Hello,

We are fitting out a border-guard post in the hills and need an unarmed camera drone for it: a fixed-wing aircraft that takes off and lands vertically, because the post has only a gravel pad. It patrols at about 100 km/h and should stay up eight hours with its camera alone. On some days it also carries our 10 kg survey sensor, for two hours. The sensor hangs under the aircraft on four M6 screws, 200 by 115 mm apart, and reaches 170 mm below its mounting face.

The customer's permit allows 55 kg at take-off. Rigged, the aircraft must stand in a shelter 5.5 m wide and 3.5 m deep. Taken apart it travels in a van, so no piece may be longer than 2.3 m. Two guards put it together outdoors, with tools that fit in a pocket.

The post stocks petrol but has no mains at the pad. Allow four minutes of hover in each flight, 45 °C days, showers and hard landings on gravel. The camera must see the horizon ahead and to both sides, and straight down. Its window must survive the dust that the aircraft stirs up. One switch on the outside must cut every drive.

Sister posts will follow, so plan for 60 aircraft a year. We aim at €60,000 each, ready to fly, with the tooling spread over the first year. How and where you have things made is up to you.

Kind regards

**Design reasoning**

**Eight hours up, four minutes hanging**

I start with energy. At 55 kg the weight is 540 N. With a lift-to-drag ratio of 10, which I assume because legs, booms and parked rotors all drag, 100 km/h takes 54 N × 27.8 m/s = 1.5 kW, or 2.3 kW at the propeller shaft. Eight hours of that is 18 kWh. Lithium packs at about 190 Wh/kg would weigh some 97 kg, so an all-electric aircraft is out. A petrol engine flies the patrol, and batteries do the lifting.

For lift I compare tilting rotors with four fixed ones. Tilting saves motors but puts a loaded pivot and an actuator at each rotor. Four fixed rotors on two booms need neither, and park along the booms in cruise. Each carries 136 N in hover. An 812 mm rotor needs 1.4 kW ideally, about 2.2 kW in practice; at an estimated 3,500 rpm that is 6 N m, all of the 6 rated, with 9.5 at the peak. At that peak each gives about 215 N, 1.6 times the weight in all; I design the structure for 230 N. The motors lean 8° outboard, so that thrust helps to yaw the aircraft.

Hover draws about 220 A at 44.4 V. Packs of 22 Ah last 6 minutes; 14 Ah would last 3.8 and miss the four, and 28 Ah would weigh 1.4 kg more, which the flight with the sensor cannot spare. With no mains at the pad, a 600 W starter-generator on the engine recharges them in flight.

The engine is a 110 cc twin that pushes from behind the pod, which leaves the nose to the camera. It is a two-stroke, so I must ask whether the post can stock oil too. Its propeller, 325 mm in radius, turns between booms 650 mm either side of the centre. An inverted V joins the booms at the back: two panels and two servos, where a tailplane with fins needs more surfaces, and the apex braces the booms.

Everything that changes weight sits near the middle of the rotors, 100 mm behind the wing's leading edge: the sensor's bolts at 100, the 19-litre tank at 102. Packs of 22 Ah instead of 28 move the centre of gravity 1.4 kg × 685 mm / 55 kg = 17 mm aft, 4% of the chord, so its place has to be weighed before the first hover.

**A five-metre wing in a van**

The span is 4.95 m. Two half wings would each be 2.47 m, too long for the van. I split the wing into a 1,160 mm centre, two 140 mm sections that belong to the booms, and two outer panels of about 1.76 m. A boom from front to tail would be 2.72 m, so the tail boom telescopes into the lift boom, which is 2.04 m long with its nose.

Stock carbon tubes carry the bending. At 3 g the wing lifts 1,620 N over 1.92 m², which gives 830 N m at the outer wing bolts. The 40 × 2 mm spar has a modulus of 2,160 mm³, so it sees 384 MPa, with no relief counted from the weight of booms and panels. I ask the supplier for at least 580 MPa, which leaves the factor of 1.5 usual in aircraft.

At each joint a 35.8 mm carbon joiner slides 250 mm into the spar. A second pin, 150 mm behind it, stops the boom from pitching. If one front rotor pushes alone, that pin takes 230 N × 0.92 m / 0.15 m = 1.4 kN. It is of 7075 aluminium, because it is drilled for the lock screws' rivet nuts and I don't want to drill carbon.

Six wing bolts and ten lock screws share one 5 mm key; a coin turns the cover's four latches. Plugs mate as the joints slide home, their sockets floating in rubber collars. Rotor leads run in conduits along the booms.

**What sixty a year and €60,000 allow**

The price decides the making. Injection moulds would not pay back on 60 sets, so cowlings, fairings, latches and turret shells are sintered from PA12. Most ribs and frames and the equipment floor are laser-cut plywood, varnished against petrol and damp. End ribs and saddles, which lead spar loads into joints and bolts, are milled from 7075; boom clamps are milled from 6061. The tank is rotationally moulded HDPE.

The skins are the hard choice. Carbon laminate is far stiffer, but it costs much more per set. I take plain polycarbonate sheet, 0.5 mm on wing and tail and 1 mm on the pod, formed over plugs, bent, or left flat. The spars carry bending without it; twist is another matter, and I return to it below.

**Gravel, dust and petrol**

Each leg is one bow of 60 × 5 mm 7075 bar from skid to skid. A 3 g landing puts 405 N on each end, 202 mm from the outer bolt: 82 N m, or 367 MPa at the bolt hole, below a yield of about 500; how many such landings the hole's notch allows is still to be calculated. The bar gives an estimated 26 mm. The belly stands 232 mm up, so a 170 mm sensor keeps some 36 mm.

The camera ball hangs under the nose on rubber dampers. Its camera weighs 150 g with its middle about 11 mm off the tilt axis, which asks 0.016 N m of a 0.06 N m motor. On the ground the window turns aft into a stepped base, away from flying grit.

A closed bulkhead parts the tank's drained bay from the packs and avionics, though the wing's plugs still mate above the tank; they have sealed shells, so that no spark reaches petrol vapour. Spilt petrol cracks polycarbonate, though, and the pod's middle skin holds the filler and the drains: it must become laminate before release. Stainless foil covers the plywood firewall. The nose is shut against rain, so the radio has fins and its own fan.

The control surfaces turn on 5 mm rods in nylon bushes. At 100 km/h I estimate 0.9 N m at each hinge, against 2 N m from the servo.

**Putting it together**

The shop bonds the keel into the belly skin and bolts on the legs, then fits the tank with its frames and firewall, the bulkhead, the nose, and last the engine and cowlings. The lower cowling drops off with engine and propeller in place. In the field the order is centre wing, booms, tail, outer panels, packs, cover. The packs go in once the airframe is together and come out before it is taken apart, because without booms and tail they make the pod nose-heavy. Forgotten packs must not tip it either. I estimate the bare pod at 17.6 kg, balanced 88 mm behind the wing's leading edge; 5.1 kg of packs, 585 mm ahead of that edge, bring the balance to 63 mm ahead. Skids that end 102 mm ahead would leave 39 mm, too little on uneven gravel, so they reach 200 mm and leave 137. If a 3 g landing comes down on their tips alone, each takes 810 N, 148 mm from the nearest bolt: 120 N m, or 235 MPa, below a yield of about 275. The front leg would not stand it: the skids lever on it, with the rear leg 275 mm behind, so each of its ends takes 810 N × 440 / 275 = 1,300 N. That is some 1,170 MPa at the bolt hole, over twice its yield, and the leg bends for good.

**Against the brief**

- Patrol at 100 km/h: to be tested.
- Eight hours: to be tested. I estimate 1.45 kg of petrol an hour, so 14 kg lasts over nine hours.
- Sensor for two hours: to be tested. 4 kg of petrol would last 2.8 hours, but a box 200 mm wide and 170 mm deep adds an estimated 16 N to the 54 N of drag, which leaves 2.1. With packs of 28 Ah that would spare 0.2 kg, less than the laminate alone weighs, so they have 22 Ah. This takes 1.4 kg off 6.5, and the new motors, laminate and other changes may then add 1.6 kg at most.
- Sensor mounting: met, with four M6 at 200 × 115 mm. The tank's vent hose stands 4 mm proud of the belly; between the screws it would keep the sensor from sitting flat and could drip petrol onto it, so it comes out 27 mm behind the rear pair. That leaves the sensor's housing 18 mm beyond them, and an antenna leaves it 13 mm ahead of the front pair; I need its outline from you. Its depth clears the ground when standing; the hard landing is to be tested.
- 55 kg: not shown yet. The budget just reaches it: 41 kg dry plus 14 kg of petrol, or of sensor and petrol. Of the 41 kg, 1.4 are held for the new motors and laminate. My parts add up nearer to 39 kg; the scales decide.
- Shelter: met, 4.95 m by 3.04 m, against 5.5 by 3.5, with the blades parked along the booms.
- Van: met, 2.04 m of the 2.3 allowed, with the blades turned across the boom.
- Two guards, pocket tools: one key and a coin will do; the handling is to be tested.
- Four minutes' hover without mains: 6 by calculation, to be tested. That empties the packs at sea level; with the usual fifth left in them it is 4.8, and the loss in thin, hot air must be worked out for the post's height.
- Dust, level hard landings: to be tested. On the skids' tips alone, missed: 3 g would bend the front leg, which needs a thicker bar, sized for 1,300 N at each end.
- 45 °C, showers: missed. The lift motors are open to rain, and hover takes their full rated torque, and in thin hill air more speed as well. They must give way to rainproof motors with torque and speed to spare at 45 °C, whose extra weight counts towards those 1.6 kg. Their make, size and rating have to be worked out. The speed controllers stand just as open on the booms and must be sealed types. I also have to calculate how hot the packs get in the closed nose.
- Camera view: met ahead, to the sides and straight down. Looking aft, the base hides the horizon.
- One switch for every drive: met. It sits on the left wing tip, some 1.6 m in plan from the nearest rotor's disc; on the pod's side it would be only 0.39 m away. This takes another pair of leads through the wing, and signal plugs with 14 ways, as the other signals fill twelve at the root. The guards try the switch before each flight, because a break in its leads would not show.
- 60 a year: the processes suit it.
- €60,000: not costed. Parts, labour and a sixtieth of the tooling must first be added up. Plain PC skins, sintered parts, laser-cut plywood and stock tubes serve it.

Weak spots remain. Plain PC gives the wing little stiffness in twist, and the control surfaces have no mass balance. I will not release the aircraft for flight before twist and flutter tests, and I expect them to call for carbon laminate, about 0.8 kg more. Four rotors also leave no spare if one fails in hover. Four more would cost some 5 kg of petrol and with it the eight hours, so the guards must start and land it from outside a cleared circle, its radius still to be worked out. The new motors, sealed speed controllers, thicker front leg and laminate middle skin are not yet in the model that follows, and they hold up its release.

design.py (build123d, millimetres) builds the pieces and their assembly, and ends with product, the parts list, where each made piece names the folder of its shop programs. Part 1 of 5:

FILE: design.py
"""Hybrid vertical take-off camera drone: a pod on skids, a three-part wing, two lift booms, a pusher and an inverted-V tail.

x runs along the span (the left wing is at +x), y aft from the wing's leading edge, z up from the ground.
"""
import math
from functools import cache

from build123d import *

# Spars, joiners and booms are plain lengths of stock carbon tube, never drilled: anodised aluminium fittings, bonded on with epoxy, take every bolt and lock
# Screws in plain metal threads are set with threadlocker; wing bolts, lock screws and latch studs, undone in the field, have a nylon patch

X, Y, Z = Vector(1, 0, 0), Vector(0, 1, 0), Vector(0, 0, 1)
CUT = Mode.SUBTRACT
SIDES = (1, -1)  # left, right
BOND, PRESS = 0.15, 0.09  # glue line; interference of sprung grips
CLEAR = {2.2: 2.5, 3: 3.4, 4: 4.5, 5: 5.5, 6: 6.6}  # clearance holes
PILOT = 1.7  # for 2.2 tapping screws

# Pod
NOSE_Y, POD_HALF, BELLY_Z, CROWN_Z, DECK_Z, SHELL = -1023, 156, 232, 550, 540, 1
PLAN_RUN, PLAN_FULLNESS, CROWN_RUN, CROWN_FULLNESS, CHINE, CHIN = 800, 3.2, 760, 2.15, 26, 40
LEAN = 1.3  # draft of the pod's sides
SEAM_Y, SEAM_Z, SEAM_SLOPE, SEAM_GAP = -255, 446, 9, 0.6  # rear corner of the cover
SPLIT_Y, EAVE_Z, DECK_END, COWL_Y, COWL_END = -100, 495, 57, 330, 500
COWL_LIP, COWL_SCREW_Y, COWL_SCREW_Z = 20.5, 321, (290, 380, 470)
COWL_SEAT, COWL_SPLIT, COWL_LUG_Y, COWL_BOSS, COWL_WALL, COWL_DRAINS = 16, 450, (400, 465), 6, 1.5, [(-90, 318), (90, 318)]
INLET_Y, INLET, INLET_PITCH, INLETS = 376, (50, 10), 16, 7  # slots under the regulator's fan
SEAM_SCREW_Y, TUB_SCREW_Y, SEAM_SCREW_Z = -78, -116, range(293, 480, 23)
TURRET_SCREW_Z = range(271, 350, 26)
NOSE_SCREW_RUN, NOSE_SCREW_Z, PITOT_Z, TONGUE_RUN, TONGUE_DEEP = 1.2, (260, 286, 308), 297, 1.5, 6.5
DECK_SCREWS = [(y, turn) for y in (-205, -165, -125, -85, -45) for turn in (44, 56)] + [(y, 68) for y in (-165, -125, -85)]
LATCH_Y, LATCH_RISE, LATCH_LONG, LATCH_WIDE = {"front": -848, "rear": -300}, 15, 60, 21
LATCH_DEEP, LATCH_FLANGE, LATCH_HEAD, LATCH_SEAT = 5, 3, (11, 2), 2.2
LAMP_Y, LAMP_Z = -239, 268
ANTENNAS, WHIP = [(-100, 15), (-100, 284)], 85
RANGER_AT, RANGER_PITCH, RANGER_LEAD_AT = (-60, -165), 28, (-30, -144)
SWITCH_Y, SWITCH_Z, FILLER_Z, FILLER_D = {"Ignition switch": -230, "Arming switch": -200}, 340, 493, 12  # on the pod's left side

# Frames, floors and tank
PLY, KEEL, KEEL_HALF, KEEL_FROM, TAB_X, TAB = 6, 9, 120, SEAM_SCREW_Y + 10, 35, 30
NOSE_FRAME_Y = {"front": -706, "middle": -464, "rear": -135}
PAYLOAD_Y, PAYLOAD_PITCH = 100, (200, 115)  # four M6 points in the keel, on the centre of gravity, for a survey sensor
FIREWALL_WINDOWS = [((-107, 314), (56, 120)), ((107, 314), (56, 120)), ((0, 272), (100, 28))]  # centre, size
FLOOR_Z, FLOOR, FLOOR_HALF, FLOOR_Y, FLOOR_TAB_Y = 262, 4, 113, (-720, -126), (-675, -585, -495, -340, -180)
GIRDER, GIRDER_FOOT, GIRDER_TOP, GIRDER_POST_Y, GIRDER_BAR = 3, 248, ((FLOOR_Y[0], 290), (-140, 500)), (-135, -310, -470, -600), 12
GIRDER_X, GIRDER_BOLT, FORK, FORK_DEEP = FLOOR_HALF + GIRDER / 2, (-115, 464), 2.5, 27
BEAM_Y, BEAM_WIDE, BEAM_HIGH, BEAM_HALF, BEAM_TOP, BEAM_BOLT_X = (50, 240), 15, 15, 146, 520, (106, 137)
WING_BOLT_X = (88, 122)
FIREWALL_Y, SHIELD, LONGERON_X, LONGERON_Z, BEAM_STRAP = 300, 0.2, 150, (455, 475), 1.5
BAY_Y = FIREWALL_Y + KEEL + SHIELD  # the engine bay's front face
TANK_HALF, TANK_Y, TANK_Z, TANK_ROUND, TANK_WALL, BEAD_Y = 128, (-90, 294), (260, 470), 25, 2, (-10, 210)
NECK_Y, NECK_BORE, NECK_TOP, BUNG_R, BUNG_HIGH = 151, 25, 482, 17, 15
PAD, PAD_X, PAD_Z, LINER = (40, 150, 6), {"front": 82, "rear": 21}, 370, 4  # foam lies between the tank and every frame
VENT_AT, DRAIN_X, DRAIN_Y, DRAIN_D = (-60, 185), 123, (-55, 150, 285), 4  # the vent opens behind the survey sensor
BULKHEAD, PANEL_Z, PANEL_THICK, DUCT_X, DUCT_D, GLAND_D = 1.2, 486, 14, 95, 26, 14  # the panel is the bar that guides the leads over the tank
BULKHEAD_Y = TANK_Y[0] - PAD[2] - BULKHEAD
PANEL_Y, PANEL_TOP, SEAL, COAX_AT = BULKHEAD_Y + PANEL_THICK, EAVE_Z + 8, 1.5, (-86, 249)
GLANDS = {"hose": (DUCT_X, 490), "leads": (0, PANEL_Z)}
LANES = {  # where each lead passes the bulkhead: diameter, x, z
    **{f"{hand} {name}": (d, side * x, PANEL_Z) for hand, side in (("left", 1), ("right", -1))
       for name, d, x in (("plus", 7, 25), ("minus", 7, 35), ("signal", 4, 57), ("aileron", 3, 63), ("ruddervator", 3, 69), ("lamp", 2, 74))},
    "pump": (3, 46, 481), "throttle plus": (2, 42, 487), "throttle minus": (2, 46, 487), "throttle signal": (2, 50, 487), "gauge": (2.5, -45, 490),
    "generator": (6, -101, 486), "starter plus": (5, -95, 491), "starter minus": (5, -95, 481), "stop": (2, -95, 486), "tip stop": (2, 77, PANEL_Z), "ignition": (3, -89, 489), "regulator": (3, -89, 483)}
TIE_X, TIE_D, TIE_LONG = 126, 12, BEAM_Y[0] + BEAM_WIDE / 2 - PANEL_Y
ROOT_AT, SHELF_HALF, SHELF_Z = {"power": (30, 90), "signal": (66, 200)}, 88, BEAM_TOP - BEAM_HIGH - PLY / 2  # connectors under the wing
CONNECTOR = {"power": (36, 16), "signal": (24, 12), "pack": (44, 22)}
SOCKET_DEEP, PLUG_DEEP, FLOAT, FLOAT_DEEP = 14, 10, 3, 6  # each socket floats in a rubber collar
GUIDE_D, GUIDE_TAPER, GUIDE_TIP_Z = 10, 10, 484

# Equipment: size, place on the floor (x, y) or on the firewall (x, z)
PACK, PACK_X, PACK_Y, STRAP_Y = (92, 165, 82), 47, -585, (-640, -530)
PACK_STOP, PACK_PEG_X, PACK_SOCKET_X, PACK_SOCKET_Y, PACK_PLUG_Y = (16, 30, 2), 60, 76, -444, -7
FLOOR_UNITS = {"Main fuse": ((70, 26, 22), (-60, -410)), "Contactor": ((66, 46, 58), (-60, -371)), "Lift power plug": ((50, 26, 22), (0, -448)),
               "Battery monitor": ((64, 26, 18), (58, -410)), "Fuse box": ((80, 90, 32), (-57, -297)),
               **{f"{hand} pack socket": ((44, 36, 16), (side * PACK_SOCKET_X, PACK_SOCKET_Y)) for hand, side in (("left", 1), ("right", -1))}}
WALL_UNITS = {"Regulator": ((110, 56, 32), (0, 305)), "Ignition": ((50, 64, 26), (-100, 410)), "Fuel pump": ((44, 64, 30), (100, 410))}
EAR, EAR_THICK, TEE_NUT_D, ANCHOR_D, ANCHOR_FLANGE = 12, 3, 5.3, 7.5, (25, 1.5)
BOARD, BOARD_AT, BOARD_HOLES, POST = (100, 140, 1.6), (58, -320), (90, 130), 15
OUTLETS = ("throttle", "left aileron", "left ruddervator", "right aileron", "right ruddervator", "turret", "left lamp", "right lamp", "status lamp")
BOARD_PLUGS = {"generator": (-20, 61), "converter": (20, 61), "contactor": (-42, 26), "Arming switch": (-42, 14), "pump": (-42, 1), "ignition": (-42, -10),
               "Ignition switch": (-42, -22), "radio": (-42, -46), "autopilot": (-24, -62), **{name: (42, 40 - 12 * k) for k, name in enumerate(OUTLETS)}}
TRAY, TRAY_AT, TRAY_HOLES = (216, 90, 2), (0, -195), (200, 74)
TRAY_UNITS = {"Autopilot": ((46, 80, 22), 0), "Radio": ((50, 70, 18), -60), "Converter": ((58, 70, 24), 60)}
RADIO_FIN, RADIO_FIN_PITCH, RADIO_FINS, RADIO_PLUG_X = (1.5, 44, 10), 4, 10, 22  # on the radio's lid; the plugs stand beside the fins
RADIO_FAN, RADIO_FAN_DUCT = (40, 40, 10), (18, 38)  # a standard 40 mm fan; its hub and bore

# Legs and skids
LEG_Y, LEG_WIDE, LEG_THICK, LEG_EDGE, LEG_OUT, LEG_BEND, LEG_FOOT, LEG_BOLT_X = (-35, 240), 60, 5, 1.5, 294, 150, 3, (70, 105)
SKID_D, SKID_WALL, SKID_Y, SKID_VENT_Y, SKID_BOLT_PITCH, SPACER_D, SPACER_LONG = 25, 1.2, (-200, 497), (102, 378), 34, 8, 18

# Camera turret
TURRET_AT, BALL_R, BALL_HALF, BALL_SPLIT, WINDOW_Z, WINDOW_D = Vector(0, -818, 204), 63, 38, -28, -56, 32
LENS_Y, COLLAR_Z, CAP_SCREW_Y, CAP_SEAT = -11, 26, 16, 45.5  # the lens lies below the tilt axis, to see above the horizon under the belly
BASE_BACK, BASE_STEPS, BASE_WALL = 76, ((104, 196), (84, 182)), 1.2  # the stepped base behind the ball: width and underside of each step
TILT_RANGE = [-20, 120]  # from the horizon downward
STOP_R, STOP_GROOVE = 14.5, (4, 4)  # a screw below the tilt axis runs in a groove (width, depth) of the lid, whose ends keep the camera's lead from winding up
CHEEK, YOKE_SKIRT, YOKE_TOP, PLATE_Z, WELL_D, CAP_D, GIMBAL_BORE = 39, 27, 76, 98, 142, 44, 12.6
TURRET_PLATE, DAMPER_CIRCLE, WELL_ROOF, SWAY = (48, 136, 2), 100, 2.5, 3  # the turret hangs on four rubber dampers, with room to sway
BEARING_SEAT = (19, 5)  # bored H7 for a 6800 bearing, which is set with retaining compound
PAN_MOTOR, TILT_MOTOR = (46, 22, 30), (36, 16, 22)  # diameter, height, screw circle
LID_SCREWS, CAMERA_SCREW_Z, TILT_LEAD_Z = [(39, 18), (-39, 18), (39, -18), (-39, -18)], (-22, 22), 13

# Engine and pusher
ENGINE_AT, CYLINDER_Y, HUB_Y, HUB_LONG, HUB_CIRCLE = Vector(0, 450, 415), 95, 238, 24, 34
PUSHER_R, PUSHER_ANGLE = 325, 32
PORT_Z, PORT_SCREWS = -30, [(i * 52, CYLINDER_Y + j * 32) for i in SIDES for j in SIDES]
ENGINE_PITCH, MOUNT_PITCH, ENGINE_PLATE, BOBBIN = 80, 112, 4, 20
THROTTLE_AT, CARBURETTOR_PITCH, BRACKET_SCREWS = Vector(36, -30, 0), 44, [(56.5, 18), (56.5, -18)]
STANDOFF_D, STANDOFF_FOOT, STANDOFF_RUN_OUT, STANDOFF_LONG, STUD = 14, 36, 3, ENGINE_AT.Y - ENGINE_PLATE - BOBBIN - BAY_Y, 25
SCOOP = [(442, 96, 586), (470, 97, 584), (500, 96, 574), (530, 93, 556), (560, 88, 530), (590, 80, 496)]  # y, half width, top
SCOOP_FOOT, SCOOP_WALL = 466, 2.5

# Wing: Bezier poles of each side in chords; each runs straight from its last pole to the trailing edge
CHORD, INCIDENCE, WING_Z, SKIN, EDGE_GAP, RIB, LIGHT_RIB = 430, 2, 539, 0.5, 0.1, 3, 2
FLAT = math.tan(math.radians(INCIDENCE))
WING_FOIL = {1: ((0, 0), (0, 0.045), (0.13, 0.125), (0.4, 0.6 * 0.21), (0.72, 0.28 * 0.21)),
             -1: ((0, 0), (0, 0.018), (0.03, 0.03), (0.09, 0.91 * FLAT), (0.2, 0.8 * FLAT))}
TAIL_FOIL = dict.fromkeys(SIDES, ((0, 0), (0, 0.03), (0.05, 0.06), (0.15, 0.85 * 0.08), (0.26, 0.74 * 0.08)))
CENTRE_HALF, INSERT, OUTER, TIP_BACK, TIP_CHORD, TIP_CAP = 580, 140, 1740, 15, 250, 10
CURVE = (380, 1030)  # between these the outer panel's edges sweep round into its taper
TAIL_CHORD, TAIL_LONG, TAIL_ROOT, TAIL_Y, TAIL_ANGLE = 300, 710, 50, 1500, 35
PANELS = {"centre": (WING_FOIL, -CENTRE_HALF, CENTRE_HALF, CHORD),  # aerofoil, from, to, root chord
          "insert": (WING_FOIL, -INSERT / 2, INSERT / 2, CHORD),
          "outer": (WING_FOIL, 0, OUTER, CHORD),
          "tail": (TAIL_FOIL, 0, TAIL_LONG, TAIL_CHORD)}
HINGES = {"outer": (CURVE[1], 1655, 0.76), "tail": (25, TAIL_LONG - 25, 0.75)}  # from, to, share of the chord
THROW = {"outer": 20, "tail": 25}
HINGE_HIGH, HINGE_D, HINGE_GAP, END_GAP, BUSH_D, WEB_Y, FLAP_RIB = 7, 5, 5, 1.5, 7, -10.5, 2
FLAP_WEB, FLAP_WEB_Y, EYE_X, EDGE_STRIP, LINK_PLAY = 1.5, 8, (190, 400), (5, 13), 0.03

# Spars (y, z, diameter, wall), ribs and servos
MAIN_SPAR, REAR_SPAR, MIDDLE_SPAR, TIP_SPAR = (130, 16, 40, 2), (280, 13, 22, 1), (130, 16, 35.8, 0.9), (130, 11, 20, 1)
ROOT_SPAR_LONG, MIDDLE_SPAR_X, TIP_SPAR_X, SPAR_BUSH = 360, (255, 930), (790, 1648), 10
JOINER_D, PIN_D, SLIP, JOINER_IN, PIN_IN, LOCK_IN, RIVET_NUT_D = 36, 20, 0.2, 250, 70, 12.5, 9
RECESS, END_RIB, END_RIB_Y, RIB_HUB, HUB_WALL, REAR_SOCKET, CUTTER_R = 4, 6, 334, 28, 2.5, 18, 5.5
KEY_AT, KEY_LONG, KEY_OUT = (32, 7), 20, 12  # a peg that keeps a boom off the wrong side
CENTRE_RIB_X, ROOT_RIB_X, TAPER_RIB_X = (235, 350, 465), (115, 230, 345), (460, 575, 690, 805, 920)
BAY_RIB_X = {"outer": (120, 220, 320, 425, 530), "tail": (95, 190, 280, 380, 470, 565)}  # along the hinge
RIB_POST, RIB_FLANGE, RIB_WINDOW = 8, 5, 62
SADDLE, SADDLE_WEB, SADDLE_WINDOWS = 14, 3, ((85, 36), (190, 50))
SLEEVE_D, SLEEVE_LONG, SLEEVE_HEAD, SLEEVE_HEAD_D, SLEEVE_SEAT = 10, 51, 9, 18, 46
TAIL_SPARS = {"front": (60, 0, 20, 1), "rear": (185, 0, 14, 0.9)}
TAIL_PIN_D, TAIL_PIN_IN, APEX_BEND, FERRULE_HEAD, FERRULE_LONG, TAIL_PLUG_Y, TAIL_RING, PIN_CHAMFER = 12, 38, 20, 19, 44, 31, 15, 1
FAIRING, FAIRING_END = 1, 2  # walls of the printed fairings, which carry no flight load
POWER_Y, SIGNAL_Y, DUCT_Z, POLE_PITCH, FAIRING_SPLIT = 80, 200, 13, 16, 240
HORN_X, SERVO_Y, SERVO_Z, ARM, WIRE, WIRE_X, WIRE_END, WIRE_BEND = {"outer": 45, "tail": 310}, -90, 11.5, 26, 3, -7, 5, 4.5
SERVO_EARS = [(y, z) for y in (-34, 14) for z in (-5, 5)]  # standard servo, 48 x 10
HATCH_AT, HATCH, HATCH_SCREWS, HATCH_PROUD = (20, -9.5), (68, 76), (61, 69), 0.5

# Booms and lift drives
BOOM_X, BOOM_Z, BOOM_D, BOOM_WALL, BOOM_Y = CENTRE_HALF + INSERT / 2, 485, 50, 1, (-830, 1160)
TAIL_BOOM_D, TAIL_BOOM_Y, BOOM_COLLAR, TAIL_COLLAR = BOOM_D - 2 * BOOM_WALL - SLIP, (1050, TAIL_Y + TAIL_CHORD), 10, 8
ROTOR_Y, ROTOR_R, ROTOR_HUB, ROTOR_CIRCLE = {"front": -790, "rear": 990}, 406, 12, 23
MOTOR_D, MOTOR_HIGH, MOTOR_CIRCLE, MOUNT_TOP, CANT = 116, 52, 50, 33, 8  # each motor leans outboard, so that its thrust adds to its yaw torque
LANE_R, CONDUIT_D, CONDUIT_LONG, CONDUIT_Y, CLIP = 40, 16, 480, (-440, 240), 10  # the leads run in conduits on the boom's inboard shoulder
CLAMP_HALF, CLAMP_PITCH, CLAMP_GAP, CLAMP_EAR, CLAMP_LONG, CAP_LONG, STEM = 40, 66, 0.5, 12, 48, 24, 24
ESC_BACK, ESC_Z, ESC_PITCH = 150, 31, 104

WING = Pos(0, 0, WING_Z) * Rot(-INCIDENCE, 0, 0)
SEAM = Pos(0, SEAM_Y, SEAM_Z) * Rot(SEAM_SLOPE, 0, 0)
SILL_Z = WING_Z - CHORD * FLAT - SKIN - EDGE_GAP - 0.5  # the pod's rim under the wing
MATE_Z = SILL_Z + 0.5 - BOND - PLUG_DEEP
STOWED = Pos(TURRET_AT) * Rot(90, 0, 0)  # on the ground the window faces aft, into the shelter of the base
DROP_X, LANE_Z = LANE_R * math.cos(math.radians(TAIL_ANGLE)), BOOM_Z + LANE_R * math.sin(math.radians(TAIL_ANGLE))


# ---------------------------------------------------------------- features

def box(x0, x1, y0, y1, z0, z1):
    return Solid.make_box(abs(x1 - x0), abs(y1 - y0), abs(z1 - z0), Plane((min(x0, x1), min(y0, y1), min(z0, z1))))


def rod(start, way, long, d):
    return Solid.make_cylinder(d / 2, long, Plane(start, z_dir=way))


def across(y):
    """The plane across the pod at y, with x and z as its axes."""
    return Plane.XZ.offset(-y)


def grid(pitch, at=(0, 0)):
    return [(at[0] + i * pitch[0] / 2, at[1] + j * pitch[1] / 2) for i in SIDES for j in SIDES]


def circle(d, count, start=45):
    return [(d / 2 * math.cos(a), d / 2 * math.sin(a)) for a in (math.radians(start + 360 * k / count) for k in range(count))]


def point(frame, *at):
    return (frame * Pos(*at)).position


def heading(frame, way):
    return point(frame, way) - frame.position


def plate(sketch, thick):
    """A flat piece, centred on its own XY plane."""
    with BuildPart() as flat:
        extrude(sketch, amount=thick / 2, both=True)
    return flat.part


def turned(outline):
    """A round piece from its half section (radius, z)."""
    with BuildPart() as piece:
        with BuildSketch(Plane.XZ):
            Polygon(*outline, align=None)
        revolve(axis=Axis.Z)
    return piece.part


def lathed(outside, bore=0, recess=None):
    """A turned piece from its outside, small end first, with a bore and a recess (diameter, depth) in the large end."""
    tip, end = outside[0][1], outside[-1][1]
    with BuildPart() as piece:
        add(turned([(bore / 2, tip), *outside, (bore / 2, end)]))
        if recess:
            drill([((0, 0, end), Z * math.copysign(1, tip - end), *recess)])
    return piece.part


def tube(d, wall, start, end, holes=()):
    """A tube along y with cross holes (place, direction, diameter, depth)."""
    with BuildPart() as piece:
        with BuildSketch(across(end)):
            Circle(d / 2)
            Circle(d / 2 - wall, mode=CUT)
        extrude(amount=end - start)
        drill(holes)
    return piece.part


def drill(holes):
    if holes:
        add([rod(Vector(at) - way, way, depth + 1, d) for at, way, d, depth in holes], mode=CUT)


def other_hand(piece):
    with BuildPart() as right:
        add(piece)
        mirror(about=Plane.YZ, mode=Mode.REPLACE)
    return right.part


# ---------------------------------------------------------------- the pod's surfaces

def swell(u, fullness):
    return math.sqrt(1 - (1 - min(max(u, 0), 1)) ** fullness)


def ease(y, start, end):
    u = min(max((y - start) / (end - start), 0), 1)
    return u * u * (3 - 2 * u)


def seam_z(y):
    return SEAM_Z + (y - SEAM_Y) * math.tan(math.radians(SEAM_SLOPE))


def side_x(z, inset=0):
    return POD_HALF + (z - SEAM_Z) * math.tan(math.radians(LEAN)) - inset


def wall(run, z, side=1, inset=0):
    """Point and outward normal of the pod's side, so far behind the nose."""
    u = min(run / PLAN_RUN, 1)
    out = Vector(side * 2 * swell(u, PLAN_FULLNESS) * PLAN_RUN, -POD_HALF * PLAN_FULLNESS * (1 - u) ** (PLAN_FULLNESS - 1), 0).normalized()
    at = Vector(side * POD_HALF * swell(u, PLAN_FULLNESS), NOSE_Y + run, z) + out * (side_x(z, inset) - POD_HALF)
    return at, (out - Z * math.tan(math.radians(LEAN))).normalized()


def waterline(z, inset, end, tuck=0):
    """The hull's outline at one height; tuck draws the chin back."""
    spots = [wall(PLAN_RUN * (k / 24) ** 2, z, math.copysign(1, k), inset)[0] + Y * tuck * (1 - (k / 24) ** 2) ** 8 for k in range(-24, 25)]
    corners = [spots[-1], Vector(spots[-1].X, end, z), Vector(spots[0].X, end, z), spots[0]]
    return Wire([Edge.make_spline(spots, [-Y * PLAN_RUN / 12, Y * PLAN_RUN / 12], parameters=list(range(49)), scale=False), *(Edge.make_line(a, b) for a, b in zip(corners, corners[1:]))])


@cache
def hull(inset=0):
    """The lower nose: flat belly, round chine and nearly upright sides."""
    end, radius = SPLIT_Y + 15 + inset, CHINE - inset
    chine = [waterline(BELLY_Z + CHINE - radius * math.cos(a), CHINE - radius * math.sin(a), end, CHIN * (1 - math.sin(a))) for a in (math.radians(15 * k) for k in range(7))]
    with BuildPart() as body:
        add(Solid.make_loft(chine))
        add(Solid.make_loft([chine[-1], waterline(EAVE_Z + 10 + inset, inset, end)], ruled=True))
    return body.part.solid()


def oval(turn, fullness):
    c, s = math.cos(math.radians(turn)), math.sin(math.radians(turn))
    r = (abs(c) ** fullness + abs(s) ** fullness) ** (-1 / fullness)
    return r * c, r * s


def dome_point(run, turn):
    rim = wall(run, seam_z(NOSE_Y + run))[0]
    y, tip = rim.Y, seam_z(NOSE_Y)
    high = tip + (CROWN_Z - tip) * swell(run / CROWN_RUN, CROWN_FULLNESS) - (CROWN_Z - DECK_Z) * ease(y, -300, 20) - rim.Z
    fullness = 2 + 0.5 * ease(y, -950, -400) + 1.1 * ease(y, -520, -120)
    flush = side_x(EAVE_Z) / (1 - min(max(EAVE_Z - rim.Z, 0) / high, 0.9) ** fullness) ** (1 / fullness)
    c, s = oval(turn, fullness)
    return Vector(c * (rim.X + (flush - rim.X) * ease(y, -340, -170)), y, rim.Z + s * high)


def dome_spot(run, turn):
    """Point and outward normal of cover and deck; turn is 0 on the left rim and 90 on the crown."""
    along, round_ = dome_point(run + 0.05, turn) - dome_point(run - 0.05, turn), dome_point(run, turn + 0.05) - dome_point(run, turn - 0.05)
    return dome_point(run, turn), along.cross(round_).normalized()


@cache
def dome(inset=0):
    runs, wires = (0.5, 3, 8, 16, 28, 44, 64, 88, 116, 148, 184, 224, *range(268, 1150, 48)), []
    for run in runs:
        ring = [at - out * inset for at, out in (dome_spot(run, 9 * k - 90) for k in range(40))]
        if run in (runs[0], runs[-1]):
            ring = [Vector(p.X, dome_point(run, 0).Y + inset, p.Z) for p in ring]
        wires.append(Wire([Edge.make_spline(ring, periodic=True, parameters=list(range(41)))]))
    return Solid.make_loft(wires)


def latch_frame(which):
    """On the cover's left side: x along the seam, z out of the skin."""
    run = LATCH_Y[which] - NOSE_Y
    at, out = dome_spot(run, math.degrees(math.atan(LATCH_RISE / (dome_point(run, 90).Z - dome_point(run, 0).Z))))
    return Plane(at, x_dir=heading(SEAM, Z).cross(out), z_dir=out)


def pod_section(inset, top, chine=CHINE):
    """The parallel middle body's section."""
    low = BELLY_Z + inset
    with BuildSketch() as shape:
        Polygon((-side_x(low, inset), low), (side_x(low, inset), low), (side_x(top, inset), top), (-side_x(top, inset), top), align=None)
        fillet(shape.vertices().group_by(Axis.Y)[0], chine - inset)
    return shape.sketch


def cowl_draw(aft):
    return 4 * aft + 40 * aft ** 3


@cache
def cowl_body(inset, overrun=0):
    sections = []
    for k in range(9):
        aft = k / 8 * (1 + 2 * overrun) - overrun
        draw, wall_ = cowl_draw(aft), inset * (1 + 0.3 * aft ** 3)
        low, top = BELLY_Z + 4 * aft + 88 * max(aft, 0) ** 1.8 + wall_, SILL_Z - 4 * aft - 10 * aft ** 4 - wall_
        with BuildSketch(across(COWL_Y + aft * (COWL_END - COWL_Y))) as shape:
            Polygon(*[(s * side_x(z, draw + wall_), z) for s, z in ((-1, low), (1, low), (1, top), (-1, top))], align=None)
            fillet(shape.vertices().group_by(Axis.Y)[0], CHINE + 24 * aft - wall_)
            fillet(shape.vertices().group_by(Axis.Y)[-1], 6 + 44 * aft - wall_)
        sections.append(shape.sketch.face().outer_wire())
    return Solid.make_loft(sections)


def cowl_wall(y, z, side):
    """Point and outward normal of the cowling's side."""
    long = COWL_END - COWL_Y
    x = [side_x(z, cowl_draw((at - COWL_Y) / long)) for at in (y - 0.5, y, y + 0.5)]
    return Vector(side * x[1], y, z), Vector(side, x[0] - x[2], -math.tan(math.radians(LEAN))).normalized()


def scoop_body(inset):
    wires = []
    for y, half, top in SCOOP:
        arch = [Vector(c * (half - inset), y, SCOOP_FOOT + s * (top - 1.3 * inset - SCOOP_FOOT)) for c, s in (oval(10 * k, 5) for k in range(19))]
        wires.append(Wire([Edge.make_spline(arch, parameters=list(range(19))), Edge.make_line(arch[-1], arch[0])]))
    return Solid.make_loft(wires)


# ---------------------------------------------------------------- aerofoils

def station(panel, x):
    """Leading edge and chord at x."""
    if panel != "outer":
        return 0, PANELS[panel][3]
    start, end = CURVE
    taper = ((min(max(x, start), end) - start) ** 2 / (2 * (end - start)) + max(x - end, 0)) / (OUTER - (start + end) / 2)
    return TIP_BACK * taper, CHORD - (CHORD - TIP_CHORD) * taper


def contour(panel, face, x, inset=0):
    """Points of the upper (1) or lower (-1) side from the leading to the trailing edge."""
    (lead, chord), edge = station(panel, x), SKIN + EDGE_GAP
    poles = [Vector(x, lead + u * chord, face * (h * chord + edge * bool(h))) for u, h in PANELS[panel][0][face]]
    spots = []
    for t in (k / 16 for k in range(17)):
        row = poles
        while len(row) > 2:
            row = [a + (b - a) * t for a, b in zip(row, row[1:])]
        way = (row[1] - row[0]).normalized()
        spots.append(row[0] + (row[1] - row[0]) * t + way.cross(X) * face * inset)
    return [*spots, Vector(x, lead + chord, face * (edge - inset / way.Y))]


def height(spots, y):
    a, b = next((a, b) for a, b in zip(spots, spots[1:]) if y <= b.Y)
    return a.Z + (b.Z - a.Z) * (y - a.Y) / (b.Y - a.Y)


def side_edges(spots):
    return [Edge.make_spline(spots[:-1], parameters=list(range(len(spots) - 1))), Edge.make_line(*spots[-2:])]


def ending(spots, y):
    """A contour that stops at y."""
    if y > spots[-2].Y + 0.5:
        return [*spots[:-1], spots[-2] + (spots[-1] - spots[-2]) * ((y - spots[-2].Y) / (spots[-1].Y - spots[-2].Y))]
    return [*(p for p in spots if p.Y < y - 0.5), Vector(spots[0].X, y, height(spots, y))]


def foil_wire(upper, lower):
    return Wire([*side_edges(upper), Edge.make_line(upper[-1], lower[-1]), *side_edges(lower)])


def foil_face(panel, x, inset=0, end=None):
    sides = [contour(panel, face, x, inset) for face in SIDES]
    return Face(foil_wire(*(ending(side, end) if end else side for side in sides)))


def skin_body(panel, face):
    (_, first, last, _), count, wires = PANELS[panel], 30 if panel == "outer" else 1, []
    for x in (first + BOND + (last - first - 2 * BOND) * k / count for k in range(count + 1)):
        outer, inner = contour(panel, face, x), contour(panel, face, x, SKIN)
        wires.append(Wire([*side_edges(outer), Edge.make_line(outer[-1], inner[-1]), *side_edges(inner), Edge.make_line(inner[0], outer[0])]))
    return Solid.make_loft(wires, ruled=count == 1)


def rear_plane(panel, face):
    """The flat rear part of a side: origin over the hinge's inner end, x along the hinge, z up."""
    start, end, share = HINGES[panel]
    a, b = (ending(contour(panel, face, x), station(panel, x)[0] + share * station(panel, x)[1])[-1] for x in (start, end))
    return Plane(a, x_dir=b - a, z_dir=(b - a).cross(contour(panel, face, start)[-1] - a)), (b - a).length


@cache
def hinge(panel):
    """The hinge's frame in its panel, and its length."""
    plane, long = rear_plane(panel, -1)
    return plane.offset(HINGE_HIGH).location, round(long)


def flap_top(panel, x, y):
    """Height of the upper side above the hinge."""
    top = Plane(hinge(panel)[0].inverse() * rear_plane(panel, 1)[0].location)
    return top.origin.Z - ((x - top.origin.X) * top.z_dir.X + (y - top.origin.Y) * top.z_dir.Y) / top.z_dir.Z


def flap_chord(panel, x):
    a, b = (point(hinge(panel)[0].inverse(), contour(panel, -1, at)[-1]) for at in HINGES[panel][:2])
    return a.Y + (b.Y - a.Y) * (x - a.X) / (b.X - a.X)


def flap_rib_x(panel):
    long, first = hinge(panel)[1], END_GAP + FLAP_RIB / 2
    return [first + (long - 2 * first) * k / 3 for k in range(4)]


def hatch_frame(panel):
    return hinge(panel)[0] * Pos(HORN_X[panel], SERVO_Y, -HINGE_HIGH)


def skin_windows(panel, face):
    """What is routed out of a skin, in plan: centre, turn, size and corner radius."""
    frame, long = hinge(panel)
    way = heading(frame, X)
    turn, aft = math.degrees(math.atan2(way.Y, way.X)), Z.cross(way).normalized()
    windows = [(point(frame, long / 2, 0, 0) + aft * (60 - HINGE_GAP), turn, (long, 120), 2.5)]
    if face < 0:
        windows.append((point(hatch_frame(panel), *HATCH_AT, SKIN / 2), turn, (HATCH[0] + 1, HATCH[1] + 1), 4))
    return windows


def rib_frame(x):
    return Plane.YZ.offset(x).location


def rib_sketch(panel, frame, end, spars, thick, open_to=None):
    """The room inside the skins in the plane of a rib, up to end, less spar holes and a row of windows as far as open_to."""
    middle, sides = Plane(frame), []

    def pierce(plane, a, b):
        a, b = plane.to_local_coords(a), plane.to_local_coords(b)
        at = a + (b - a) * (a.Z / (a.Z - b.Z))
        return Vector(0, at.X, at.Y)

    for face in SIDES:
        near, far = (contour(panel, face, middle.origin.X + step, SKIN + BOND) for step in (0, 2))
        sides.append(ending([pierce(middle.offset(thick / 2), a, b) for a, b in zip(near, far)], end))
    stops, skew = [sides[0][0].Y + 18], abs(middle.z_dir.X)
    with BuildSketch() as rib:
        add(Face(foil_wire(*sides)).moved(Plane.YZ.location.inverse()))
        for y, z, d, _ in spars:
            at = pierce(middle, Vector(0, y, z), Vector(1, y, z))
            stops += [at.Y - d / 2 - RIB_POST, at.Y + d / 2 + RIB_POST]
            with Locations((at.Y, at.Z)):
                Circle((d + thick * abs(middle.z_dir.Y)) / 2 / skew + 0.1, mode=CUT)
        for start, stop in zip(stops[::2], [*stops[1::2], open_to]) if open_to else ():
            if stop - start < 2 * RIB_POST:
                continue
            count = math.ceil((stop - start) / RIB_WINDOW)
            wide = (stop - start + RIB_POST) / count - RIB_POST
            for y in (start + k * (wide + RIB_POST) for k in range(count)):
                top, low = (face * min(face * height(side, at) - RIB_FLANGE for at in (y, y + wide)) for face, side in zip(SIDES, sides))
                with Locations((y + wide / 2, (top + low) / 2)):
                    RectangleRounded(wide, top - low, min(6, (top - low) / 2 - 0.5), mode=CUT)
    return rib.sketch


def blade(rows, hand):
    """A propeller blade along x through rows (radius, chord, thickness, pitch angle)."""
    wires = []
    for radius, chord, thick, angle in rows:
        ring = [Vector(0, hand * chord * (0.5 * math.cos(t) - 0.08), thick / 2 * math.sin(t) * (1 + 0.45 * math.cos(t))) for t in (k * math.tau / 12 for k in range(12))]
        wires.append(Wire([Edge.make_spline([p.rotate(Axis.X, hand * angle) + X * radius for p in ring], periodic=True, parameters=list(range(13)))]))
    return Solid.make_loft(wires)


# ---------------------------------------------------------------- pod shells

def turret_screws():
    return [wall(TURRET_AT.Y - NOSE_Y, z, side) for side in SIDES for z in TURRET_SCREW_Z]


def nose_screws():
    return [wall(NOSE_SCREW_RUN, z, side) for side in SIDES for z in NOSE_SCREW_Z]


def side_screws(y, heights):
    return [wall(y - NOSE_Y, z, side) for side in SIDES for z in heights]


def deck_screws():
    return [dome_spot(y - NOSE_Y, 90 + side * (turn - 90)) for side in SIDES for y, turn in DECK_SCREWS]


def screw_holes(spots, d, depth):
    return [(at, -out, d, depth) for at, out in spots]


def switch_spot(name):
    return wall(SWITCH_Y[name] - NOSE_Y, SWITCH_Z)


def filler_spot():
    return wall(NECK_Y - NOSE_Y, FILLER_Z)


def tub_holes():
    belly = [(*RANGER_AT, 8), *((RANGER_AT[0] + s * RANGER_PITCH / 2, RANGER_AT[1], CLEAR[3]) for s in SIDES)]
    return [*screw_holes(turret_screws() + nose_screws() + side_screws(TUB_SCREW_Y, SEAM_SCREW_Z), CLEAR[2.2], 5), *screw_holes([wall(0, PITOT_Z)], 4.2, 5),
            *screw_holes(map(switch_spot, SWITCH_Y), 6.2, 5), *screw_holes([wall(LAMP_Y - NOSE_Y, LAMP_Z, -1)], 8.2, 6), *((Vector(x, y, BELLY_Z), Z, d, 6) for x, y, d in belly)]


def make_nose_tub():
    with BuildPart() as tub:
        add(hull())
        with BuildSketch(Plane.YZ):
            front = NOSE_Y - 20
            Polygon((front, 200), (SPLIT_Y - 0.3, 200), (SPLIT_Y - 0.3, EAVE_Z), (SEAM_Y, EAVE_Z), (SEAM_Y, SEAM_Z), (front, seam_z(front)), align=None)
        extrude(amount=200, both=True, mode=Mode.INTERSECT)
        add(hull(SHELL), mode=CUT)
        add(rod(TURRET_AT, Z, 40, WELL_D + 1), mode=CUT)
        drill(tub_holes())
    return tub.part


def cover_holes():
    return [(point(SEAM.inverse(), at), heading(SEAM.inverse(), way), d, depth) for at, way, d, depth in screw_holes([dome_spot(TONGUE_RUN, 90)], CLEAR[3], 5)]


def latch_oval(which, grow=0):
    """A latch's outline, drawn straight through the pod from side to side."""
    at = latch_frame(which).origin
    with BuildPart() as prism:
        with BuildSketch(Plane((0, at.Y, at.Z), x_dir=heading(SEAM, Y), z_dir=X)):
            SlotOverall(LATCH_LONG + 2 * grow, LATCH_WIDE + 2 * grow)
        extrude(amount=POD_HALF + 10, both=True)
    return prism.part


def make_nose_cover():
    """Built on the plane of its seam."""
    with BuildPart() as cover:
        add(dome().moved(SEAM.inverse()))
        add(box(-200, 200, -900, 100, SEAM_GAP, 300), mode=Mode.INTERSECT)
        add(box(-200, 200, SEAM_Y - SEAM_GAP, 200, 300, 700).moved(SEAM.inverse()), mode=CUT)
        add(dome(SHELL).moved(SEAM.inverse()), mode=CUT)
        add([latch_oval(which).moved(SEAM.inverse()) for which in LATCH_Y], mode=CUT)
        drill(cover_holes())
    return cover.part


def make_cover_tongue():
    """Held by the screw in the cover's tip; it drops behind the tub's rim"""
    at, out = dome_spot(TONGUE_RUN, 90)
    with BuildPart() as tongue:
        add(box(-6, 6, NOSE_Y, at.Y + TONGUE_DEEP + 0.5, seam_z(NOSE_Y) - 6, at.Z + 5))
        add(box(-50, 50, -900, -700, -100, SEAM_GAP).moved(SEAM) - hull(SHELL + 0.4), mode=CUT)
        add(box(-50, 50, -900, -700, SEAM_GAP, 100).moved(SEAM) - dome(SHELL + 0.05), mode=CUT)
        drill([(at, -out, 4, 9)])
    return tongue.part


@cache
def latch_plate(which):
    """Lies flush in its window of the cover, bonded by a flange behind the skin; the stud's head is sunk in it."""
    frame = latch_frame(which)
    with BuildPart() as latch:
        add(latch_oval(which, LATCH_FLANGE) & dome(SHELL + 0.05))
        add(latch_oval(which, -0.3) & dome())
        split(bisect_by=frame.offset(-LATCH_DEEP), keep=Keep.TOP)
        drill([(frame.origin, -frame.z_dir, LATCH_HEAD[0] + 0.4, LATCH_SEAT)])
        drill([(frame.origin, -frame.z_dir, CLEAR[4], LATCH_DEEP + 1)])
    return latch.part


def make_latch_stud():
    """Its head's underside is z = 0; a coin turns it."""
    d, high = LATCH_HEAD
    with BuildPart() as stud:
        add(lathed([(1.5, -12), (2, -11.5), (2, 0), (d / 2, 0), (d / 2, high)]))
        add(box(-4, 4, -0.9, 0.9, high - 1.2, high), mode=CUT)
    return stud.part


@cache
def latch_keeper(which):
    """Bonded inside the tub; its tongue rises behind the cover and takes the latch's stud"""
    frame = latch_frame(which)
    with BuildPart() as keeper:
        with BuildSketch(frame):
            with Locations((0, -16)):
                RectangleRounded(24, 50, 4)
        extrude(amount=-14)
        add(box(0, 200, -900, 100, -100, 0.3).moved(SEAM) - hull(SHELL + BOND), mode=CUT)
        add(box(0, 200, -900, 100, 0.3, 100).moved(SEAM) & box(-50, 50, -50, 50, -LATCH_DEEP, 10).moved(frame.location), mode=CUT)
        drill([(frame.origin, -frame.z_dir, 5, 15)])
    return keeper.part


def make_front_latch_left():
    return latch_plate("front")


def make_front_latch_right():
    return other_hand(latch_plate("front"))


def make_rear_latch_left():
    return latch_plate("rear")


def make_rear_latch_right():
    return other_hand(latch_plate("rear"))


def make_front_keeper_left():
    return latch_keeper("front")


def make_front_keeper_right():
    return other_hand(latch_keeper("front"))


def make_rear_keeper_left():
    return latch_keeper("rear")


def make_rear_keeper_right():
    return other_hand(latch_keeper("rear"))


def make_deck():
    with BuildPart() as deck:
        add(dome())
        add(box(-200, 200, SEAM_Y, DECK_END, EAVE_Z + BOND, 600), mode=Mode.INTERSECT)
        add(dome(SHELL), mode=CUT)
        extrude(foil_face("centre", 0, -0.6).moved(WING), amount=200, both=True, mode=CUT)  # the wing's bed
        add(box(-200, 200, -0.8, 100, WING_Z - 2, 600), mode=CUT)
        drill(screw_holes(deck_screws(), CLEAR[2.2], 4))
    return deck.part


def make_deck_arch():
    """Doubler under the deck; its front edge is the cover's rear lip, and its web tops the fuel bay's bulkhead"""
    with BuildPart() as arch:
        add(dome(SHELL + 0.05))
        add(box(-160, 160, SEAM_Y - 10, -35, PANEL_TOP, 600), mode=Mode.INTERSECT)
        add(dome(SHELL + 1.7) - box(-170, 170, BULKHEAD_Y, BULKHEAD_Y + BULKHEAD, 300, 600), mode=CUT)
        with BuildSketch(Plane.XY.offset(EAVE_Z)):
            with Locations((0, -170)):
                RectangleRounded(90, 120, 20)
        extrude(amount=100, mode=CUT)
        add([rod(at - out * (SHELL + 1), -out, 4.2, 6) for at, out in deck_screws()])
        drill(screw_holes(deck_screws(), PILOT, 9))
    return arch.part


def leg_bolts():
    return [(side * x, y) for side in SIDES for x in LEG_BOLT_X for y in LEG_Y]


def keel_nuts():
    return leg_bolts() + ANTENNAS + grid(PAYLOAD_PITCH, (0, PAYLOAD_Y))


def belly_holes():
    drains = [(side * DRAIN_X, y) for side in SIDES for y in DRAIN_Y] + COWL_DRAINS
    return [*((*at, CLEAR[6]) for at in keel_nuts()), *((*at, DRAIN_D) for at in drains), (*VENT_AT, GLAND_D)]


def flank_holes():
    return screw_holes(side_screws(SEAM_SCREW_Y, SEAM_SCREW_Z) + side_screws(COWL_SCREW_Y, COWL_SCREW_Z), CLEAR[2.2], 4) + screw_holes([filler_spot()], FILLER_D + 0.2, 4)


def make_middle_skin():
    with BuildPart() as skin:
        with BuildSketch(across(COWL_Y - 0.3)):
            add(pod_section(0, SILL_Z))
            add(pod_section(SHELL, SILL_Z + 1), mode=CUT)
        extrude(amount=COWL_Y - SPLIT_Y - 0.6)
        add(box(-200, 200, SPLIT_Y, DECK_END + 0.5, EAVE_Z, 600), mode=CUT)
        drill([((x, y, BELLY_Z), Z, d, 4) for x, y, d in belly_holes()] + flank_holes())
    return skin.part


def cowl_ring_screws():
    return [cowl_wall(COWL_Y + COWL_SEAT / 2, z, side) for side in SIDES for z in COWL_SCREW_Z]


def cowl_lug_screws():
    return [cowl_wall(y, COWL_SPLIT - 8, side) for side in SIDES for y in COWL_LUG_Y]


def cowl_screws(face):
    return [spot for spot in cowl_ring_screws() + cowl_lug_screws() if (spot[0].Z - COWL_SPLIT) * face > 0]


def cowl_half(face):
    with BuildPart() as half:
        add(cowl_body(0))
        add(cowl_body(COWL_WALL), mode=CUT)
        add(cowl_body(SHELL) & box(-200, 200, COWL_Y - 1, COWL_Y + COWL_SEAT + 1, 200, 600), mode=CUT)  # seat of the ring
        split(bisect_by=Plane.XY.offset(COWL_SPLIT + face * SEAM_GAP / 2), keep=Keep.TOP if face > 0 else Keep.BOTTOM)
        drill(screw_holes(cowl_screws(face), CLEAR[3], 4))
    return half.part


def make_cowling():
    """The upper half; four lugs reach down behind the lower one."""
    shell = cowl_half(1)
    with BuildPart() as cowling:
        add(shell)
        for at, out in cowl_lug_screws():
            up = (Z - out * out.Z).normalized()
            frame = Plane(at, x_dir=up, z_dir=-out).location
            add([box(-6, 18, -6, 6, COWL_WALL + BOND, COWL_BOSS).moved(frame), box(9, 18, -6, 6, COWL_WALL / 2, COWL_WALL + 1).moved(frame)])
        drill(screw_holes(cowl_lug_screws(), 4, 8))
    return cowling.part


def make_lower_cowling():
    """Drops away with engine, propeller and wing in place."""
    shell = cowl_half(-1)
    with BuildPart() as cowling:
        add(shell)
        with BuildSketch(Plane.XY.offset(BELLY_Z)):
            with Locations((0, INLET_Y)), GridLocations(INLET_PITCH, 0, INLETS, 1):
                SlotOverall(*INLET, rotation=90)
        extrude(amount=40, mode=CUT)
    return cowling.part


def make_air_scoop():
    """Leads cooling air down to the cylinders."""
    with BuildPart() as scoop:
        add(scoop_body(0))
        add(scoop_body(SCOOP_WALL), mode=CUT)
        add(cowl_body(-BOND, overrun=0.002), mode=CUT)
    return scoop.part


def ring_body(inset):
    with BuildPart() as body:
        add(cowl_body(inset))
        split(bisect_by=across(COWL_Y + COWL_SEAT), keep=Keep.TOP)
        extrude(body.faces().sort_by(Axis.Y)[0], amount=COWL_LIP, dir=-Y)
    return body.part


def make_cowl_ring():
    """Lines the middle skin behind the firewall, drains the engine bay and carries both cowlings"""
    outside, room, fixed = ring_body(SHELL + 0.1), ring_body(SHELL + 2.1), side_screws(COWL_SCREW_Y, COWL_SCREW_Z)
    with BuildPart() as lip:
        add(outside)
        add(room, mode=CUT)
        add([rod(at - out * (SHELL + 1), -out, deep - SHELL - 1, d) for spots, deep, d in ((fixed, 7, 7), (cowl_ring_screws(), COWL_BOSS, 10)) for at, out in spots])
        drill(screw_holes(fixed, PILOT, 9) + screw_holes(cowl_ring_screws(), 4, 8) + [((*at, BELLY_Z), Z, DRAIN_D, 6) for at in COWL_DRAINS])
    return lip.part


# ---------------------------------------------------------------- pod frames

def root_connectors():
    """They mate as the wing is lowered onto the pod."""
    return [(kind, Pos(side * x, y) * Rot(0, 0, 90 * (kind == "power"))) for side in SIDES for kind, (x, y) in ROOT_AT.items()]


def bonded(kind):
    """The window for a plug."""
    return [size + 2 * BOND for size in CONNECTOR[kind]]


def floating(kind, rim=0):
    """The window for a socket in its collar."""
    return [size + 2 * (FLOAT + BOND + rim) for size in CONNECTOR[kind]]


def guide_pins():
    return [(0, y) for _, y in ROOT_AT.values()]


def make_socket_shelf():
    front, rear = tank_frame_y()
    with BuildSketch() as shelf:
        with Locations((0, (front + rear) / 2)):
            Rectangle(2 * SHELF_HALF, rear - front - PLY)
            with GridLocations(2 * TAB_X, 0, 2, 1):
                Rectangle(TAB, rear - front + PLY)
        with Locations((0, NECK_Y)):
            RectangleRounded(140, 62, 15, mode=CUT)
        for kind, at in root_connectors():
            with Locations(at):
                Rectangle(*floating(kind), mode=CUT)
        with Locations(*guide_pins()):
            Circle(GUIDE_D / 2 + 0.2, mode=CUT)
    return plate(shelf.sketch, PLY)


def make_plug_plate():
    """Its two tapered pins centre the wing on the shelf before a plug touches."""
    top = MATE_Z + PLUG_DEEP
    with BuildPart() as carrier:
        add(box(-SHELF_HALF, SHELF_HALF, 65, 214, top - 1.5, top))
        with BuildSketch(Plane.XY.offset(top)):
            for kind, at in root_connectors():
                with Locations(at):
                    Rectangle(*floating(kind))
            with Locations(*guide_pins()):
                Circle(GUIDE_D)
        extrude(amount=-PLY)
        with BuildSketch(Plane.XY.offset(top)):
            for kind, at in root_connectors():
                with Locations(at):
                    Rectangle(*bonded(kind))
            with Locations((0, NECK_Y)):
                RectangleRounded(140, 62, 15)
        extrude(amount=-PLY, mode=CUT)
        with Locations(*guide_pins()):
            add(Solid.make_cone(1.5, GUIDE_D / 2, GUIDE_TAPER, Plane.XY.offset(GUIDE_TIP_Z)))
            add(rod((0, 0, top), -Z, top - GUIDE_TIP_Z - GUIDE_TAPER, GUIDE_D))
    return carrier.part


def socket_collar(kind):
    with BuildSketch() as collar:
        RectangleRounded(*floating(kind, -BOND), CUTTER_R - BOND)
        Rectangle(*CONNECTOR[kind], mode=CUT)
    return plate(collar.sketch, FLOAT_DEEP)


def make_power_collar():
    return socket_collar("power")


def make_signal_collar():
    return socket_collar("signal")


def make_seam_frame():
    """Walls the fuel bay off from the electrics. The nose girders hang in its forks: two ties pull at its top and its heels butt on the keel."""
    top, slot = PANEL_TOP - BOND, GIRDER / 2 + BOND
    with BuildPart() as frame:
        for y, long, thick in ((KEEL_FROM, 54, 2), (SEAM_SCREW_Y + 4, SEAM_SCREW_Y + 4 - BULKHEAD_Y, 5)):
            with BuildSketch(across(y)):
                add(pod_section(SHELL + 0.05, EAVE_Z - 1, CHINE + 1))
                add(pod_section(SHELL + thick, EAVE_Z, CHINE + 2), mode=CUT)
            extrude(amount=long)
        with BuildSketch(across(BULKHEAD_Y)):
            add(pod_section(SHELL + 1, EAVE_Z - 1))
        extrude(amount=-BULKHEAD)
        add([box(-151.5, 151.5, BULKHEAD_Y, BULKHEAD_Y + 4, PANEL_Z - 12, top), box(-TIE_X - 9, TIE_X + 9, BULKHEAD_Y, PANEL_Y, PANEL_Z - 12, top)])
        add([box(-GIRDER_X, GIRDER_X, BULKHEAD_Y - 10, BULKHEAD_Y, z - 1, z + 1) for z in (PAD_Z - 50, PAD_Z, PAD_Z + 50)])  # ribs behind the tank's pads
        for x in (GIRDER_X, -GIRDER_X):
            add([box(x - slot - FORK, x + slot + FORK, BULKHEAD_Y - deep, BULKHEAD_Y, z, top) for deep, z in ((10, BELLY_Z + 3), (FORK_DEEP, GIRDER_BOLT[1] - 14))])
            add(box(x - slot, x + slot, BULKHEAD_Y - FORK_DEEP, BULKHEAD_Y, BELLY_Z + 4, top), mode=CUT)
            add(box(x - 5, x + 5, BULKHEAD_Y, KEEL_FROM, BELLY_Z + 3, BELLY_Z + SHELL + KEEL + 2))
        with BuildSketch(across(PANEL_Y)):
            for side in SIDES:
                with Locations((side * 62, PANEL_Z)):
                    SlotOverall(88, 18)
                with Locations((side * TIE_X, PANEL_Z)):
                    Circle(CLEAR[6] / 2)
            with Locations(COAX_AT):
                Circle(GLAND_D / 2)
        extrude(amount=PANEL_THICK, mode=CUT)
        add([rod(at - out * (SHELL + 1), -out, 4.2, 6) for at, out in side_screws(TUB_SCREW_Y, SEAM_SCREW_Z)])
        drill(screw_holes(side_screws(SEAM_SCREW_Y, SEAM_SCREW_Z) + side_screws(TUB_SCREW_Y, SEAM_SCREW_Z), PILOT, 9))
        drill([((side * (GIRDER_X - slot - FORK), *GIRDER_BOLT), X * side, CLEAR[5], 2 * (slot + FORK) + 1) for side in SIDES])
    return frame.part


def make_lead_seal():
    """Closes the bulkhead's slots round the leads; the knife slits that they are laid in by are left out"""
    with BuildSketch() as seal:
        with Locations((0, PANEL_Z)):
            RectangleRounded(220, 30, 3)
        for d, *at in LANES.values():
            with Locations(tuple(at)):
                Circle(d / 2, mode=CUT)
    return plate(seal.sketch, SEAL)

def make_nose_girder():
    """A truss along each edge of the floor, which carries packs, turret and tub back to the seam frame."""
    (front, low), (knee, high) = GIRDER_TOP
    rear, heel, half = BULKHEAD_Y - BOND, BELLY_Z + 4 + BOND, GIRDER_BAR / 2
    nodes = [((y, FLOOR_Z + half), (y, low + (high - low) * (y - front) / (knee - front) - 11)) for y in GIRDER_POST_Y]
    with BuildSketch() as girder:
        Polygon((front, GIRDER_FOOT), (-170, GIRDER_FOOT), (-150, heel), (rear, heel), (rear, high), (knee, high), (front, low), align=None)
        for (a, b), (c, d) in zip(nodes, nodes[1:]):
            for corners in ((c, a, b), (c, b, d)):
                with BuildSketch(mode=CUT) as window:
                    Polygon(*corners, align=None)
                    offset(amount=-half, kind=Kind.INTERSECTION)
                    fillet(window.vertices(), 5)
        with Locations(*[(y, FLOOR_Z - FLOOR / 2) for y in FLOOR_TAB_Y]):
            Rectangle(TAB + 0.2, FLOOR + 0.2, mode=CUT)
        with Locations(*[(y, FLOOR_Z - FLOOR) for y in NOSE_FRAME_Y.values()]):
            Rectangle(PLY + 0.2, 40, align=(Align.CENTER, Align.MAX), mode=CUT)
        with Locations(GIRDER_BOLT):
            Circle(CLEAR[5] / 2, mode=CUT)
    return plate(girder.sketch, GIRDER)


def nose_frame(which):
    y = NOSE_FRAME_Y[which] - PLY / 2
    top, half = min(seam_z(y) - 2, EAVE_Z - 25), wall(y - NOSE_Y, FLOOR_Z)[0].X - 17
    room = section(hull(SHELL + BOND), across(y), mode=Mode.PRIVATE).moved(across(y).location.inverse())
    with BuildSketch() as frame:
        add(room)
        with Locations((0, top)):
            Rectangle(400, 400, align=(Align.CENTER, Align.MIN), mode=CUT)
        with Locations((0, FLOOR_Z - FLOOR)):
            RectangleRounded(2 * half, 400, 2, align=(Align.CENTER, Align.MIN), mode=CUT)
    return plate(frame.sketch, PLY)


def make_front_nose_frame():
    return nose_frame("front")


def make_middle_nose_frame():
    return nose_frame("middle")


def make_rear_nose_frame():
    return nose_frame("rear")


def unit_screws(units):
    return [(at[0] + side * (size[0] + EAR) / 2, at[1]) for size, at in units.values() for side in SIDES]


def pack_stops():
    """One at each end of the packs; y points away from them."""
    return [Pos(0, PACK_Y + way * (PACK[1] / 2 + 1), FLOOR_Z) * Rot(0, 0, 90 - 90 * way) for way in SIDES]


def make_pack_stop():
    (foot, high, thick), half = PACK_STOP, PACK_X + PACK[0] / 2
    with BuildPart() as stop:
        add([box(-half, half, 0, foot, 0, thick), box(-half, half, 0, thick, 0, high)])
        with BuildSketch(*[Plane.YZ.offset(x) for x in range(-90, 91, 30)]):
            Polygon((0, 0), (foot, 0), (foot, thick), (thick, high), (0, high), align=None)
        extrude(amount=thick / 2, both=True)
        add([rod((side * PACK_PEG_X, 5, 0), -Z, FLOOR - 0.2, 8) for side in SIDES])
    return stop.part


def make_equipment_floor():
    with BuildSketch() as floor:
        with Locations((0, sum(FLOOR_Y) / 2)):
            RectangleRounded(2 * FLOOR_HALF, FLOOR_Y[1] - FLOOR_Y[0], 6)
        with Locations(*[(0, y) for y in FLOOR_TAB_Y]):
            Rectangle(2 * (FLOOR_HALF + GIRDER), TAB)
        with Locations(*[tuple(point(at, side * PACK_PEG_X, 5, 0))[:2] for at in pack_stops() for side in SIDES], RANGER_LEAD_AT):
            Circle(4 + BOND, mode=CUT)
        for at, size in ((BOARD_AT, (66, 106)), (TRAY_AT, (170, 56))):
            with Locations(at):
                RectangleRounded(*size, 15, mode=CUT)
        with Locations(*grid(BOARD_HOLES, BOARD_AT), *grid(TRAY_HOLES, TRAY_AT)):
            Circle(CLEAR[3] / 2, mode=CUT)
        with Locations(*unit_screws(FLOOR_UNITS)):
            Circle(TEE_NUT_D / 2, mode=CUT)
        with Locations(*[(side * (PACK_X + PACK[0] / 2 + 2), y) for side in SIDES for y in STRAP_Y]):
            Rectangle(4, 22, mode=CUT)
        with Locations((0, PACK_Y)):
            RectangleRounded(110, 70, 15, mode=CUT)
    return plate(floor.sketch, FLOOR)


def tank_frame_y():
    return [y + BEAM_WIDE / 2 + PLY / 2 for y in BEAM_Y]
